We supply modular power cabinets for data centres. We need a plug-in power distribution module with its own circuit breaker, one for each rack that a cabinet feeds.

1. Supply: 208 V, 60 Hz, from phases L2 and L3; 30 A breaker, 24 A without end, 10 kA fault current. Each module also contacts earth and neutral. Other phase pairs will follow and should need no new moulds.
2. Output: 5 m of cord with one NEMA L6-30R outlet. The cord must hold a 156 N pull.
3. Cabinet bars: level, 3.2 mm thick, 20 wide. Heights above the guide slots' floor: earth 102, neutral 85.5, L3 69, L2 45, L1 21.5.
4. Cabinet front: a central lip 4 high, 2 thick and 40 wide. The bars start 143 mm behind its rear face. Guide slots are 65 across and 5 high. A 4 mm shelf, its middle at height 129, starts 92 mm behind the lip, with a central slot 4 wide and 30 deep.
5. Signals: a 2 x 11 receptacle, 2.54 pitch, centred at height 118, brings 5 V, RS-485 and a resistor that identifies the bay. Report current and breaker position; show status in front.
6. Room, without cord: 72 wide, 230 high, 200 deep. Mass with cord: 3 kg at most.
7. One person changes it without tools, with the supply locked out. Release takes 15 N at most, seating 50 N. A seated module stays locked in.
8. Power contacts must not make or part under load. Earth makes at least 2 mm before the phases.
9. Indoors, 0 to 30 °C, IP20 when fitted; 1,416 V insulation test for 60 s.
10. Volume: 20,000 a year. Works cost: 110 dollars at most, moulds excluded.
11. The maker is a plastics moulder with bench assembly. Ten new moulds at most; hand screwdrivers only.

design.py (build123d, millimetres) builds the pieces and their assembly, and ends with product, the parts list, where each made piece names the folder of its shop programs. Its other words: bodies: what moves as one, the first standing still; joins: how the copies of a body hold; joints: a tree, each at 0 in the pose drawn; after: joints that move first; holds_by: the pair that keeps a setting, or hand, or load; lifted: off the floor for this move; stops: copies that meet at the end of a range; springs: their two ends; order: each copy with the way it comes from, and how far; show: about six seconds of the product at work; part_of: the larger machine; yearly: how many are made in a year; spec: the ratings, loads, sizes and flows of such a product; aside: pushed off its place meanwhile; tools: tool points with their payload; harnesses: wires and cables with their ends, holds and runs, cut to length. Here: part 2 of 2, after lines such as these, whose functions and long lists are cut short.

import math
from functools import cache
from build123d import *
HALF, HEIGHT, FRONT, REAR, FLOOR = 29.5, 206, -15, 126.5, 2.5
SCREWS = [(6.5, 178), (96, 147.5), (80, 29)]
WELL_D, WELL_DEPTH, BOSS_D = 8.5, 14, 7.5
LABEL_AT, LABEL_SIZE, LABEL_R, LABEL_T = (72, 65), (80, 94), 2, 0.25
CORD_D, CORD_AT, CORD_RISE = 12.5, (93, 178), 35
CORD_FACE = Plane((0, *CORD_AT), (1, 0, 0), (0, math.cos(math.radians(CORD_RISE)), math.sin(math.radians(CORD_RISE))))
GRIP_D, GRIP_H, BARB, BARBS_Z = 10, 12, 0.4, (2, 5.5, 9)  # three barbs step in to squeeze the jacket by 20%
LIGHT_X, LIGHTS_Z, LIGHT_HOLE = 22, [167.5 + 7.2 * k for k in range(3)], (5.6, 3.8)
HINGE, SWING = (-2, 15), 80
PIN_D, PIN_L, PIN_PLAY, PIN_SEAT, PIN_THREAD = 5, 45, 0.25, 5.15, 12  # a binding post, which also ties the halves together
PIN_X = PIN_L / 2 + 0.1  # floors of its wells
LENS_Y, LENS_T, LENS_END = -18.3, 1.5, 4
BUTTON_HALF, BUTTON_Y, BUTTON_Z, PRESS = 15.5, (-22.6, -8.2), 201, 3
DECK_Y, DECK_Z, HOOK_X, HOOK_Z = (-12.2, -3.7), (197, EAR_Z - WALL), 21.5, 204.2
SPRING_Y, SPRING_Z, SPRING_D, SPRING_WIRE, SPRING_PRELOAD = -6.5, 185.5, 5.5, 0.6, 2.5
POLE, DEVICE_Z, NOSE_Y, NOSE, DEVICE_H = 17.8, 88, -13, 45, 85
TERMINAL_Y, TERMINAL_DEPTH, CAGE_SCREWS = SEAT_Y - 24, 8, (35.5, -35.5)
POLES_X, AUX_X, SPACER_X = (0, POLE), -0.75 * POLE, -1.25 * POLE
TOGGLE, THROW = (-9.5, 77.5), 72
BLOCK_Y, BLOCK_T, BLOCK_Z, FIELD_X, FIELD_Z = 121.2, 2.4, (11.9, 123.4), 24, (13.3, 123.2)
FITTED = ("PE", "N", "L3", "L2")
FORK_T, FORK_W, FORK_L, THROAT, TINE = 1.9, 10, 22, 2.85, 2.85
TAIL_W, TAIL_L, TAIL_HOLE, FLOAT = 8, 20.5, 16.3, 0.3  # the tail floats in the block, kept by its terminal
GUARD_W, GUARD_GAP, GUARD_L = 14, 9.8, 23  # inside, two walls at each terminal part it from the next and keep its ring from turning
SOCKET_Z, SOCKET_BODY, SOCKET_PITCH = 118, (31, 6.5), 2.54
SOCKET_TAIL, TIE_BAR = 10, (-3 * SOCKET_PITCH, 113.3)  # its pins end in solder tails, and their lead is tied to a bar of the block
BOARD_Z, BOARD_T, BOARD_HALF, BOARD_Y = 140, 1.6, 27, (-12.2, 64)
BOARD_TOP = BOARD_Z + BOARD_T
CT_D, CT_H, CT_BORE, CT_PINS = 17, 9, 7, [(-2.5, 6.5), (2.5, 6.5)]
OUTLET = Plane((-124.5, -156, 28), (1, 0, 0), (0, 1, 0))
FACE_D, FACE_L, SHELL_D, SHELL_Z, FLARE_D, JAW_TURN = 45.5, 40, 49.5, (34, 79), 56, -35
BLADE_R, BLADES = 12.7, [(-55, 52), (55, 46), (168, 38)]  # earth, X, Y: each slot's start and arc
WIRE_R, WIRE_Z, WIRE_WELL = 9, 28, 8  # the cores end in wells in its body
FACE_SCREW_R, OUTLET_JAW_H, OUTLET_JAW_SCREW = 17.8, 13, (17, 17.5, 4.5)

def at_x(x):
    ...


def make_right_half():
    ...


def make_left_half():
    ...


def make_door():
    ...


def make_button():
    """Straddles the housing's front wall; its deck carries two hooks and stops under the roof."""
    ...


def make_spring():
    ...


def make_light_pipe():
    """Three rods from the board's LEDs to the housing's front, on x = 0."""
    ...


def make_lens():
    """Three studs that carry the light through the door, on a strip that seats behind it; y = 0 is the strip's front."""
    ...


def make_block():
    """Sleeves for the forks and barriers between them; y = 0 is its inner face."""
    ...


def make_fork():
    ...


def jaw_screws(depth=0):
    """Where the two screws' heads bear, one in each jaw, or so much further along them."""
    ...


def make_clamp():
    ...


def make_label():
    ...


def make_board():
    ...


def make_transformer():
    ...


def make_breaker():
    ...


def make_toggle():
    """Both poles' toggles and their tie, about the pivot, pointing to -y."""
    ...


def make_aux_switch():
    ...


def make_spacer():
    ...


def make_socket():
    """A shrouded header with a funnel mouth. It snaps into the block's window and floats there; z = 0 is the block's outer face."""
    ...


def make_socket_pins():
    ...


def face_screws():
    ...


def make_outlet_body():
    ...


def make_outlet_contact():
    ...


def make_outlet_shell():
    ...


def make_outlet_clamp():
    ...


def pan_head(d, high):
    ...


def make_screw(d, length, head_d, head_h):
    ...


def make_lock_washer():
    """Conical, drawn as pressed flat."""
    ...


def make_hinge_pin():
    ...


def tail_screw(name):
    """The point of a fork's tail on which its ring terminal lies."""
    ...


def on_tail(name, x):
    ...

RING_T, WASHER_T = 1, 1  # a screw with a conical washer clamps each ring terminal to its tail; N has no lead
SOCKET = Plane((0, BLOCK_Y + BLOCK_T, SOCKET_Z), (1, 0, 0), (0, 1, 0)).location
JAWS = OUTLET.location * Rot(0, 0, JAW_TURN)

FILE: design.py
if __name__ == "__main__":
    fork, transformer, contact = make_fork(), make_transformer(), make_outlet_contact()
    tapping, screw, outlet_screw, washer = make_screw(3.5, 25, 6.6, 2.9), make_screw(4, 8, 8, 3.1), pan_head(5.2, 2), make_lock_washer()
    assembly = Compound(children=[
        Location() * make_left_half(),  # Left housing half-1
        Location() * make_right_half(),  # Right housing half-1
        *[Pos(HALF - WELL_DEPTH, y, z) * Rot(0, 90, 0) * tapping for y, z in SCREWS],  # Housing screw
        at_x(-HALF).location * Pos(*LABEL_AT) * make_label(),  # Rating label-1
        Location() * make_door(),  # Latch door-1
        Pos(PIN_X, *HINGE) * Rot(0, 90, 0) * make_hinge_pin(),  # Hinge pin-1
        Pos(-PIN_X, *HINGE) * Rot(0, -90, 0) * screw,  # Hinge screw-1
        Location() * make_button(),  # Release button-1
        Pos(0, SPRING_Y, SPRING_Z) * make_spring(),  # Button spring-1
        Pos(0, 0, DEVICE_Z) * make_breaker(),  # Breaker-1
        Pos(0, *TOGGLE) * Rot(THROW / 2, 0, 0) * make_toggle(),  # Breaker toggle-1
        Pos(AUX_X, 0, DEVICE_Z) * make_aux_switch(),  # Auxiliary switch-1
        Pos(SPACER_X, 0, DEVICE_Z) * make_spacer(),  # Rail spacer-1
        Pos(0, BLOCK_Y, 0) * make_block(),  # Contact block-1
        *[Pos(tail_screw(n) + (-FORK_T, TAIL_HOLE, 0)) * Plane.YZ.location * fork for n in FITTED],  # Fork contact
        *[on_tail(n, 0) * washer for n in FITTED],  # Lock washer
        *[on_tail(n, WASHER_T) * screw for n in FITTED],  # Terminal screw
        SOCKET * make_socket(),  # Signal socket-1
        SOCKET * make_socket_pins(),  # Signal socket pins-1
        Pos(0, 0, BOARD_Z) * make_board(),  # Monitor board-1
        *[Pos(x, TERMINAL_Y, BOARD_TOP) * transformer for x in POLES_X],  # Current transformer
        Pos(LIGHT_X, 0, 0) * make_light_pipe(),  # Light pipe-1
        Pos(LIGHT_X, LENS_Y, 0) * make_lens(),  # Door lens-1
        CORD_FACE.location * make_clamp(),  # Cord clamp-1
        *[CORD_FACE.location * place * tapping for place in jaw_screws()],  # Clamp screw
        OUTLET.location * make_outlet_body(),  # Outlet body-1
        *[OUTLET.location * Rot(0, 0, start + arc / 2) * contact for start, arc in BLADES],  # Outlet contact
        JAWS * make_outlet_shell(),  # Outlet shell-1
        JAWS * Pos(0, 0, SHELL_Z[1]) * make_outlet_clamp(),  # Outlet clamp-1
        *[OUTLET.location * place * outlet_screw for place in face_screws()],  # Outlet screw
        *[JAWS * Pos(0, 0, SHELL_Z[1]) * Pos(Vector(OUTLET_JAW_SCREW) - (0, y, 0)) * Rot(0, 90, 0) * outlet_screw for y in (0, 2 * OUTLET_JAW_SCREW[1])],  # Outlet screw
    ])

BREAKER = "circuit breaker 2-pole C30 240 V 10 kA, 35 mm rail"
CONNECTOR = "locking cord connector NEMA L6-30R, 30 A 250 V"
SIGNAL = "blind-mate panel socket with pins 2x11, 2.54 mm, snap-in, 30 V 1 A"


def copies(name, count):
    return [f"{name}-{k + 1}" for k in range(count)]


# Wiring: forks L2 and L3, breaker, current transformers, cord, outlet; earth goes straight through
AMPS, LOAD_AMPS, VOLTS = 30, 24, 208  # the breaker's rating, and the 80% that flows without end
STRIP = 17  # the cord's jacket ends this far inside
UP, DOWN, FORWARD, BACK = (0, 0, 1), (0, 0, -1), (0, -1, 0), (0, 1, 0)


def ring(name):
    return {"on": f"Fork contact-{FITTED.index(name) + 1}", "by": "ring M4", "at": tail_screw(name), "out": FORWARD, "row": (1, 0, 0)}


def cage(x, out):
    return {"on": "Breaker-1", "by": "ferrule", "at": (x, TERMINAL_Y, DEVICE_Z + out[2] * (DEVICE_H / 2 - TERMINAL_DEPTH)), "out": out}


def outlet_terminal(k):
    start, arc = BLADES[k]
    at = OUTLET.from_local_coords(Vector(WIRE_R, 0, WIRE_Z).rotate(Axis.Z, start + arc / 2))
    return {"on": f"Outlet contact-{k + 1}", "by": "screw", "at": at, "out": BACK}


def strip(plane, z):
    return {"by": "strip", "at": plane.from_local_coords((0, 0, z)), "along": plane.z_dir}


def line_lead(name, x, colour, way):
    return {"name": f"Line lead {name}", "after": "Fork contact-4", "ends": {"fork": ring(name), "line": {**cage(x, DOWN), "after": "@block"}},
            "runs": [{"via": ["fork", 0, *way, (x, TERMINAL_Y + 13, 32), "line"], "dressed": True}],
            "wires": [[name, "fork.1", "line.1", f"AWG10 {colour} 600 V", LOAD_AMPS]]}


def through_transformer(x):
    return [(x / 2, 61, 163), (x, TERMINAL_Y + 12, 166), (x, TERMINAL_Y, BOARD_TOP + CT_H + 3), (x, TERMINAL_Y, BOARD_Z - 3)]


CORES = [("PE", "green", 0), ("X", "black", LOAD_AMPS), ("Y", "red", LOAD_AMPS)]
CORD_L, COIL_AT, COIL_R, COIL_TURNS, COIL_PITCH = 5000, Vector(115, 495, 7), 150, 5.5, 14
COIL = [COIL_AT + Vector(0, COIL_PITCH * k / 12 - COIL_R).rotate(Axis.Z, 30 * k) for k in range(round(12 * COIL_TURNS), -1, -1)]
CORD_WAY = [(0, 213, 240), (10, 330, 235), (30, 440, 160), (55, 535, 55), *COIL, (20, 325, 8), (-70, 250, 10), (-120, 100, 18)]
HARNESSES = [
    line_lead("L2", POLES_X[0], "black", [(2, 76, 41)]),
    line_lead("L3", POLES_X[1], "red", [(7, 81, 60), (15, 64, 39)]),
    {"name": "Cord", "after": "@board",
     "ends": {"head": strip(CORD_FACE, -STRIP), "head PE": ring("PE"), "head X": cage(POLES_X[0], UP), "head Y": cage(POLES_X[1], UP),
              "tail": strip(OUTLET, WIRE_Z + 31), **{f"tail {core[0]}": outlet_terminal(k) for k, core in enumerate(CORES)}},
     "holds": {"clamp": {"by": "Cord clamp-1", "at": CORD_FACE.from_local_coords((0, 0, GRIP_H / 2)), "along": CORD_FACE.z_dir, "after": "Cord clamp-1"},
               "grip": {"by": "Outlet clamp-1", "at": OUTLET.from_local_coords((0, 0, SHELL_Z[1] + 4)), "along": BACK, "after": "Outlet clamp-1"}},
     "runs": [["head", STRIP + GRIP_H / 2, "clamp", CORD_L, *CORD_WAY, "grip", SHELL_Z[1] - WIRE_Z - 27, "tail"],
              {"via": ["head", 0, *through_transformer(POLES_X[0]), "head X"], "dressed": True},
              {"via": ["head", 0, *through_transformer(POLES_X[1]), "head Y"], "dressed": True},
              {"via": ["head", 0, (3, 72, 152), (4, 72, 120), (1, 81, 105), "head PE"], "dressed": True},
              *[["tail", 32, f"tail {core[0]}"] for core in CORES]],
     "cables": [{"kind": "3x10 AWG tray cable 600 V", "d": CORD_D, "from": "head", "to": "tail",
                 "cores": [[net, net, net, colour, amps] for net, colour, amps in CORES]}],
     "wires": [[net, f"{end}.{net}", f"{end} {net}.1", f"AWG10 {colour} 600 V", amps] for end in ("head", "tail") for net, colour, amps in CORES]},
    {"name": "Signal lead", "after": "Signal socket pins-1",
     "ends": {"board": {"board": "Monitor board-1", "ref": "J1", "after": "@board"},
              "socket": {"on": "Signal socket pins-1", "by": "solder", "at": (SOCKET * Pos(TIE_BAR[0], SOCKET_PITCH / 2, -SOCKET_TAIL)).position,
                         "out": FORWARD, "row": (1, 0, 0), "pitch": SOCKET_PITCH}},
     "holds": {"tie": {"tie": "Contact block-1", "at": (TIE_BAR[0], BLOCK_Y - GUARD_L + 3, TIE_BAR[1] + 3), "along": BACK}},
     "runs": [{"via": ["board", 62, (-15, 77, 135), (-11, 85, 118), "tie"], "cover": "sleeve"}, ["tie", 12, "socket"]],
     "wires": [[net, f"board.{k}", f"socket.{k}", f"AWG26 {colour}", 0.05]
               for k, (net, colour) in enumerate((("VIN", "red"), ("GND", "black"), ("A", "blue"), ("B", "yellow"), ("SLOT", "grey")), 1)]},
    {"name": "Auxiliary lead", "after": "Auxiliary switch-1",
     "ends": {"board": {"board": "Monitor board-1", "ref": "J2", "after": "@board"},
              "switch": {"on": "Auxiliary switch-1", "by": "screw", "at": (AUX_X, TERMINAL_Y, DEVICE_Z + DEVICE_H / 2 - 4), "out": UP, "row": BACK, "pitch": 8}},
     "runs": [{"via": ["board", 66, (-7, 71, 139), (-10, 55, 135), "switch"], "cover": "sleeve"}],
     "wires": [[net, f"board.{k}", f"switch.{k}", "AWG26 white", 0.01] for k, net in enumerate(("AUX", "GND"), 1)]}]

product = {
    "name": "Plug-in power distribution module, 2-pole 30 A breaker, L6-30R outlet",
    "yearly": 20000,
    "part_of": "modular power distribution cabinet",
    "pieces": {
        "Left housing half": {"folder": "left_half", "material": "PC-ABS V0", "finish": "#2e2c31 plastic"},
        "Right housing half": {"folder": "right_half", "material": "PC-ABS V0", "finish": "#2e2c31 plastic"},
        "Latch door": {"folder": "door", "material": "PC-ABS V0", "finish": "#868b92 plastic"},
        "Release button": {"folder": "button", "material": "PC V0", "finish": "#ee3b36 plastic"},
        "Button spring": {"folder": "spring", "material": "stainless steel 304", "finish": "stainless steel"},
        "Contact block": {"folder": "block", "material": "PBT-GF30 V0", "finish": "#2e2c31 plastic"},
        "Fork contact": {"folder": "fork", "material": "beryllium copper", "finish": "silver",  # mill-hardened C17510, 700 MPa, half of copper's conductivity
                         "threads": [{"male": False, "d": 4, "pitch": 0.7, "from": [-TAIL_HOLE, 0, 0], "to": [-TAIL_HOLE, 0, FORK_T]}]},
        "Monitor board": {"folder": "board", "material": "FR4", "finish": "green"},
        "Light pipe": {"folder": "light_pipe", "material": "PC", "finish": "clear"},
        "Door lens": {"folder": "lens", "material": "PC", "finish": "#2a2a2e clear"},
        "Cord clamp": {"folder": "clamp", "material": "PA6 V0", "finish": "white plastic"},
        "Rating label": {"folder": "label", "material": "PET", "finish": "#38363b plastic"},
        "Housing screw": {"bought": "TAPPING 3.5x25"},
        "Clamp screw": {"bought": "TAPPING 3.5x25"},
        "Terminal screw": {"bought": "ISO7045 M4x8"},
        "Lock washer": {"bought": "conical spring washer M4, DIN 6796, 4.3 x 9 x 1", "material": "zinc steel", "finish": "zinc steel", "grams": 0.4},
        "Hinge pin": {"bought": "binding post, barrel 5 x 45, tapped M4, head 8", "material": "stainless steel 304", "finish": "stainless steel", "grams": 7,
                      "threads": [{"male": False, "d": 4, "pitch": 0.7, "from": [0, 0, -PIN_L], "to": [0, 0, PIN_THREAD - PIN_L]}]},
        "Hinge screw": {"bought": "ISO7045 M4x8"},
        "Breaker": {"bought": BREAKER, "material": "PA6-GF30 V0", "finish": "#ecebe8 plastic", "grams": 220},
        "Breaker toggle": {"bought": BREAKER, "material": "PA6-GF30 V0", "finish": "#4a5058 plastic", "grams": 6},
        "Auxiliary switch": {"bought": "auxiliary switch for a rail breaker, 9 mm, 24 V 1 A", "material": "PA6-GF30 V0", "finish": "#ecebe8 plastic", "grams": 35},
        "Rail spacer": {"bought": "spacer for a 35 mm rail, 9 mm", "material": "PA6-GF30 V0", "finish": "#ecebe8 plastic", "grams": 12},
        "Current transformer": {"bought": "current sensor, board-mount transformer 1000:1, 40 A, 7 mm bore", "material": "PBT-GF30 V0", "finish": "black plastic", "grams": 6},
        "Signal socket": {"bought": SIGNAL, "material": "PA6 V0", "finish": "black plastic", "grams": 3},
        "Signal socket pins": {"bought": SIGNAL, "material": "brass C260", "finish": "gold", "grams": 0.5},
        "Outlet body": {"bought": CONNECTOR, "material": "PA6 V0", "finish": "#f1ebe4 plastic", "grams": 60},
        "Outlet shell": {"bought": CONNECTOR, "material": "PA6 V0", "finish": "black plastic", "grams": 45},
        "Outlet clamp": {"bought": CONNECTOR, "material": "PA6 V0", "finish": "white plastic", "grams": 18},
        "Outlet contact": {"bought": CONNECTOR, "material": "brass C260", "finish": "brass", "grams": 4},
        "Outlet screw": {"bought": CONNECTOR, "material": "mild steel S235", "finish": "zinc steel", "grams": 0.3},
    },
    "bodies": {"housing": [], "door": ["Latch door-1", "Door lens-1"], "button": ["Release button-1"], "toggle": ["Breaker toggle-1"]},
    "joins": [["Signal socket-1", "Contact block-1", "snap"],
              *[[ct, "Monitor board-1", "solder"] for ct in copies("Current transformer", 2)],
              ["Light pipe-1", "Right housing half-1", "glue"], ["Door lens-1", "Latch door-1", "glue"],
              ["Rating label-1", "Left housing half-1", "glue"]],
    "joints": [
        {"name": "button", "type": "slide", "on": "housing", "moves": "button", "at": [0, SPRING_Y, DECK_Z[0]], "axis": [0, 0, -1], "range": [0, PRESS]},
        {"name": "door", "type": "hinge", "on": "housing", "moves": "door", "at": [0, *HINGE], "axis": [1, 0, 0], "range": [0, SWING],
         "after": {"button": PRESS}, "lifted": True, "holds_by": ["Release button-1", "Latch door-1"]},
        {"name": "toggle", "type": "hinge", "on": "housing", "moves": "toggle", "at": [POLE / 2, *TOGGLE], "axis": [-1, 0, 0], "range": [0, THROW],
         "holds_by": ["Breaker toggle-1", "Breaker-1"]}],
    "stops": [{"joint": "button", "at": 0, "between": ["Release button-1", "Left housing half-1"]},
              {"joint": "button", "at": PRESS, "between": ["Release button-1", "Left housing half-1"]},
              {"joint": "door", "at": 0, "between": ["Latch door-1", "Left housing half-1"]},
              {"joint": "door", "at": SWING, "between": ["Latch door-1", "Left housing half-1"]}],
    "springs": [{"copy": "Button spring-1", "from": ["housing", [0, SPRING_Y, SPRING_Z]], "to": ["button", [0, SPRING_Y, DECK_Z[0]]]}],
    "harnesses": HARNESSES,
    "order": [
        {"put": ["Left housing half-1"]},
        {"put": ["Rail spacer-1"], "from": [1, 0, 0], "travel": 60},
        {"group": "breaker", "steps": [  # the switch's lead is screwed on here, while a driver can reach it
            {"put": ["Breaker-1", "Breaker toggle-1"]},
            {"put": ["Auxiliary switch-1"], "from": [-1, 0, 0], "travel": 20}]},
        {"put": ["@breaker"], "from": [1, 0, 0], "travel": 70},
        {"group": "block", "steps": [  # line leads and signal lead are fitted on the bench
            {"put": ["Contact block-1"]},
            {"put": copies("Fork contact", 4), "from": [0, 1, 0], "travel": 50},
            {"put": copies("Lock washer", 4)[1:], "from": [1, 0, 0], "travel": 20},
            {"put": copies("Terminal screw", 4)[1:], "from": [1, 0, 0], "travel": 20},
            {"put": ["Signal socket-1", "Signal socket pins-1"], "from": [0, 1, 0], "travel": 30}]},
        {"put": ["@block"], "from": [1, 0, 0], "travel": 70},
        {"put": ["Outlet body-1", *copies("Outlet contact", 3)], "from": [0, -1, 0], "travel": 40},
        {"group": "board", "steps": [
            {"put": ["Monitor board-1"]},
            {"put": copies("Current transformer", 2), "from": [0, 0, 1], "travel": 15}]},
        {"put": ["@board"], "from": [1, 0, 0], "travel": 70},
        {"put": ["Lock washer-1"], "from": [1, 0, 0], "travel": 20},
        {"put": ["Terminal screw-1"], "from": [1, 0, 0], "travel": 20},
        {"put": ["Outlet shell-1", "Outlet clamp-1", *copies("Outlet screw", 5)[3:]], "from": [0, 1, 0], "travel": 40},  # threaded on the cord beforehand
        {"put": copies("Outlet screw", 3), "from": [0, -1, 0], "travel": 10},
        {"group": "button", "steps": [
            {"put": ["Release button-1"]},
            {"put": ["Button spring-1"], "from": [0, 0, -1], "travel": 15}]},
        {"put": ["@button"], "from": [1, 0, 0], "travel": 60},
        {"group": "cover", "steps": [
            {"put": ["Right housing half-1"]},
            {"put": ["Light pipe-1"], "path": [[0, 2.4, 0], [-40, 0, 0]]}]},
        {"put": ["@cover"], "from": [1, 0, 0], "travel": 50},
        {"put": copies("Housing screw", 3), "from": [1, 0, 0], "travel": 45},  # the cage screws get their full torque now, with the breaker held by both halves
        {"put": ["Cord clamp-1"], "from": CORD_FACE.z_dir, "travel": 30},  # its jaws are spread on their strap and closed round the cord
        {"put": ["Clamp screw-1"], "from": [1, 0, 0], "travel": 45},
        {"put": ["Clamp screw-2"], "from": [-1, 0, 0], "travel": 45},
        {"group": "door", "steps": [
            {"put": ["Latch door-1"]},
            {"put": ["Door lens-1"], "from": [0, 1, 0], "travel": 30}]},
        {"put": ["@door"], "from": [0, -1, 0], "travel": 40, "aside": {"Release button-1": [0, 0, -PRESS]}},
        {"put": ["Hinge pin-1"], "from": [1, 0, 0], "travel": 60},
        {"put": ["Hinge screw-1"], "from": [-1, 0, 0], "travel": 20},
        {"put": ["Rating label-1"], "from": [-1, 0, 0], "travel": 10}],
    "show": [{"move": {"toggle": THROW}, "seconds": 0.6}, {"light": True, "seconds": 1.2}, {"move": {"button": PRESS}, "seconds": 0.4},
             {"move": {"door": 8, "toggle": 0}, "seconds": 0.6},  # the door's finger throws the breaker OFF
             {"move": {"door": 65}, "seconds": 1.3}, {"move": {"door": 0}, "seconds": 1.5}, {"move": {"button": 0}, "seconds": 0.4}],
    "spec": {"volts": VOLTS, "amps": AMPS, "hz": 60, "ka": 10, "watts": VOLTS * AMPS, "watts_lost": 7, "ip": 20,
             "mates": [["Breaker-1", "DIN foot"], ["Outlet body-1", "NEMA L6-30R"], ["Contact block-1", "cabinet bus bars, 3.2 thick"],
                       ["Signal socket-1", "cabinet's 2x11 receptacle, 2.54"]],
             "swap": {"pull": FORWARD, "grip": "Latch door-1", "release": "button", "live": False, "tools": False},
             "loads": [{"on": "Cord clamp-1", "newtons": 156, "way": CORD_FACE.z_dir, "at": CORD_FACE.from_local_coords((0, 0, GRIP_H / 2))},
                       {"joint": "door", "newtons": 50}]},
}
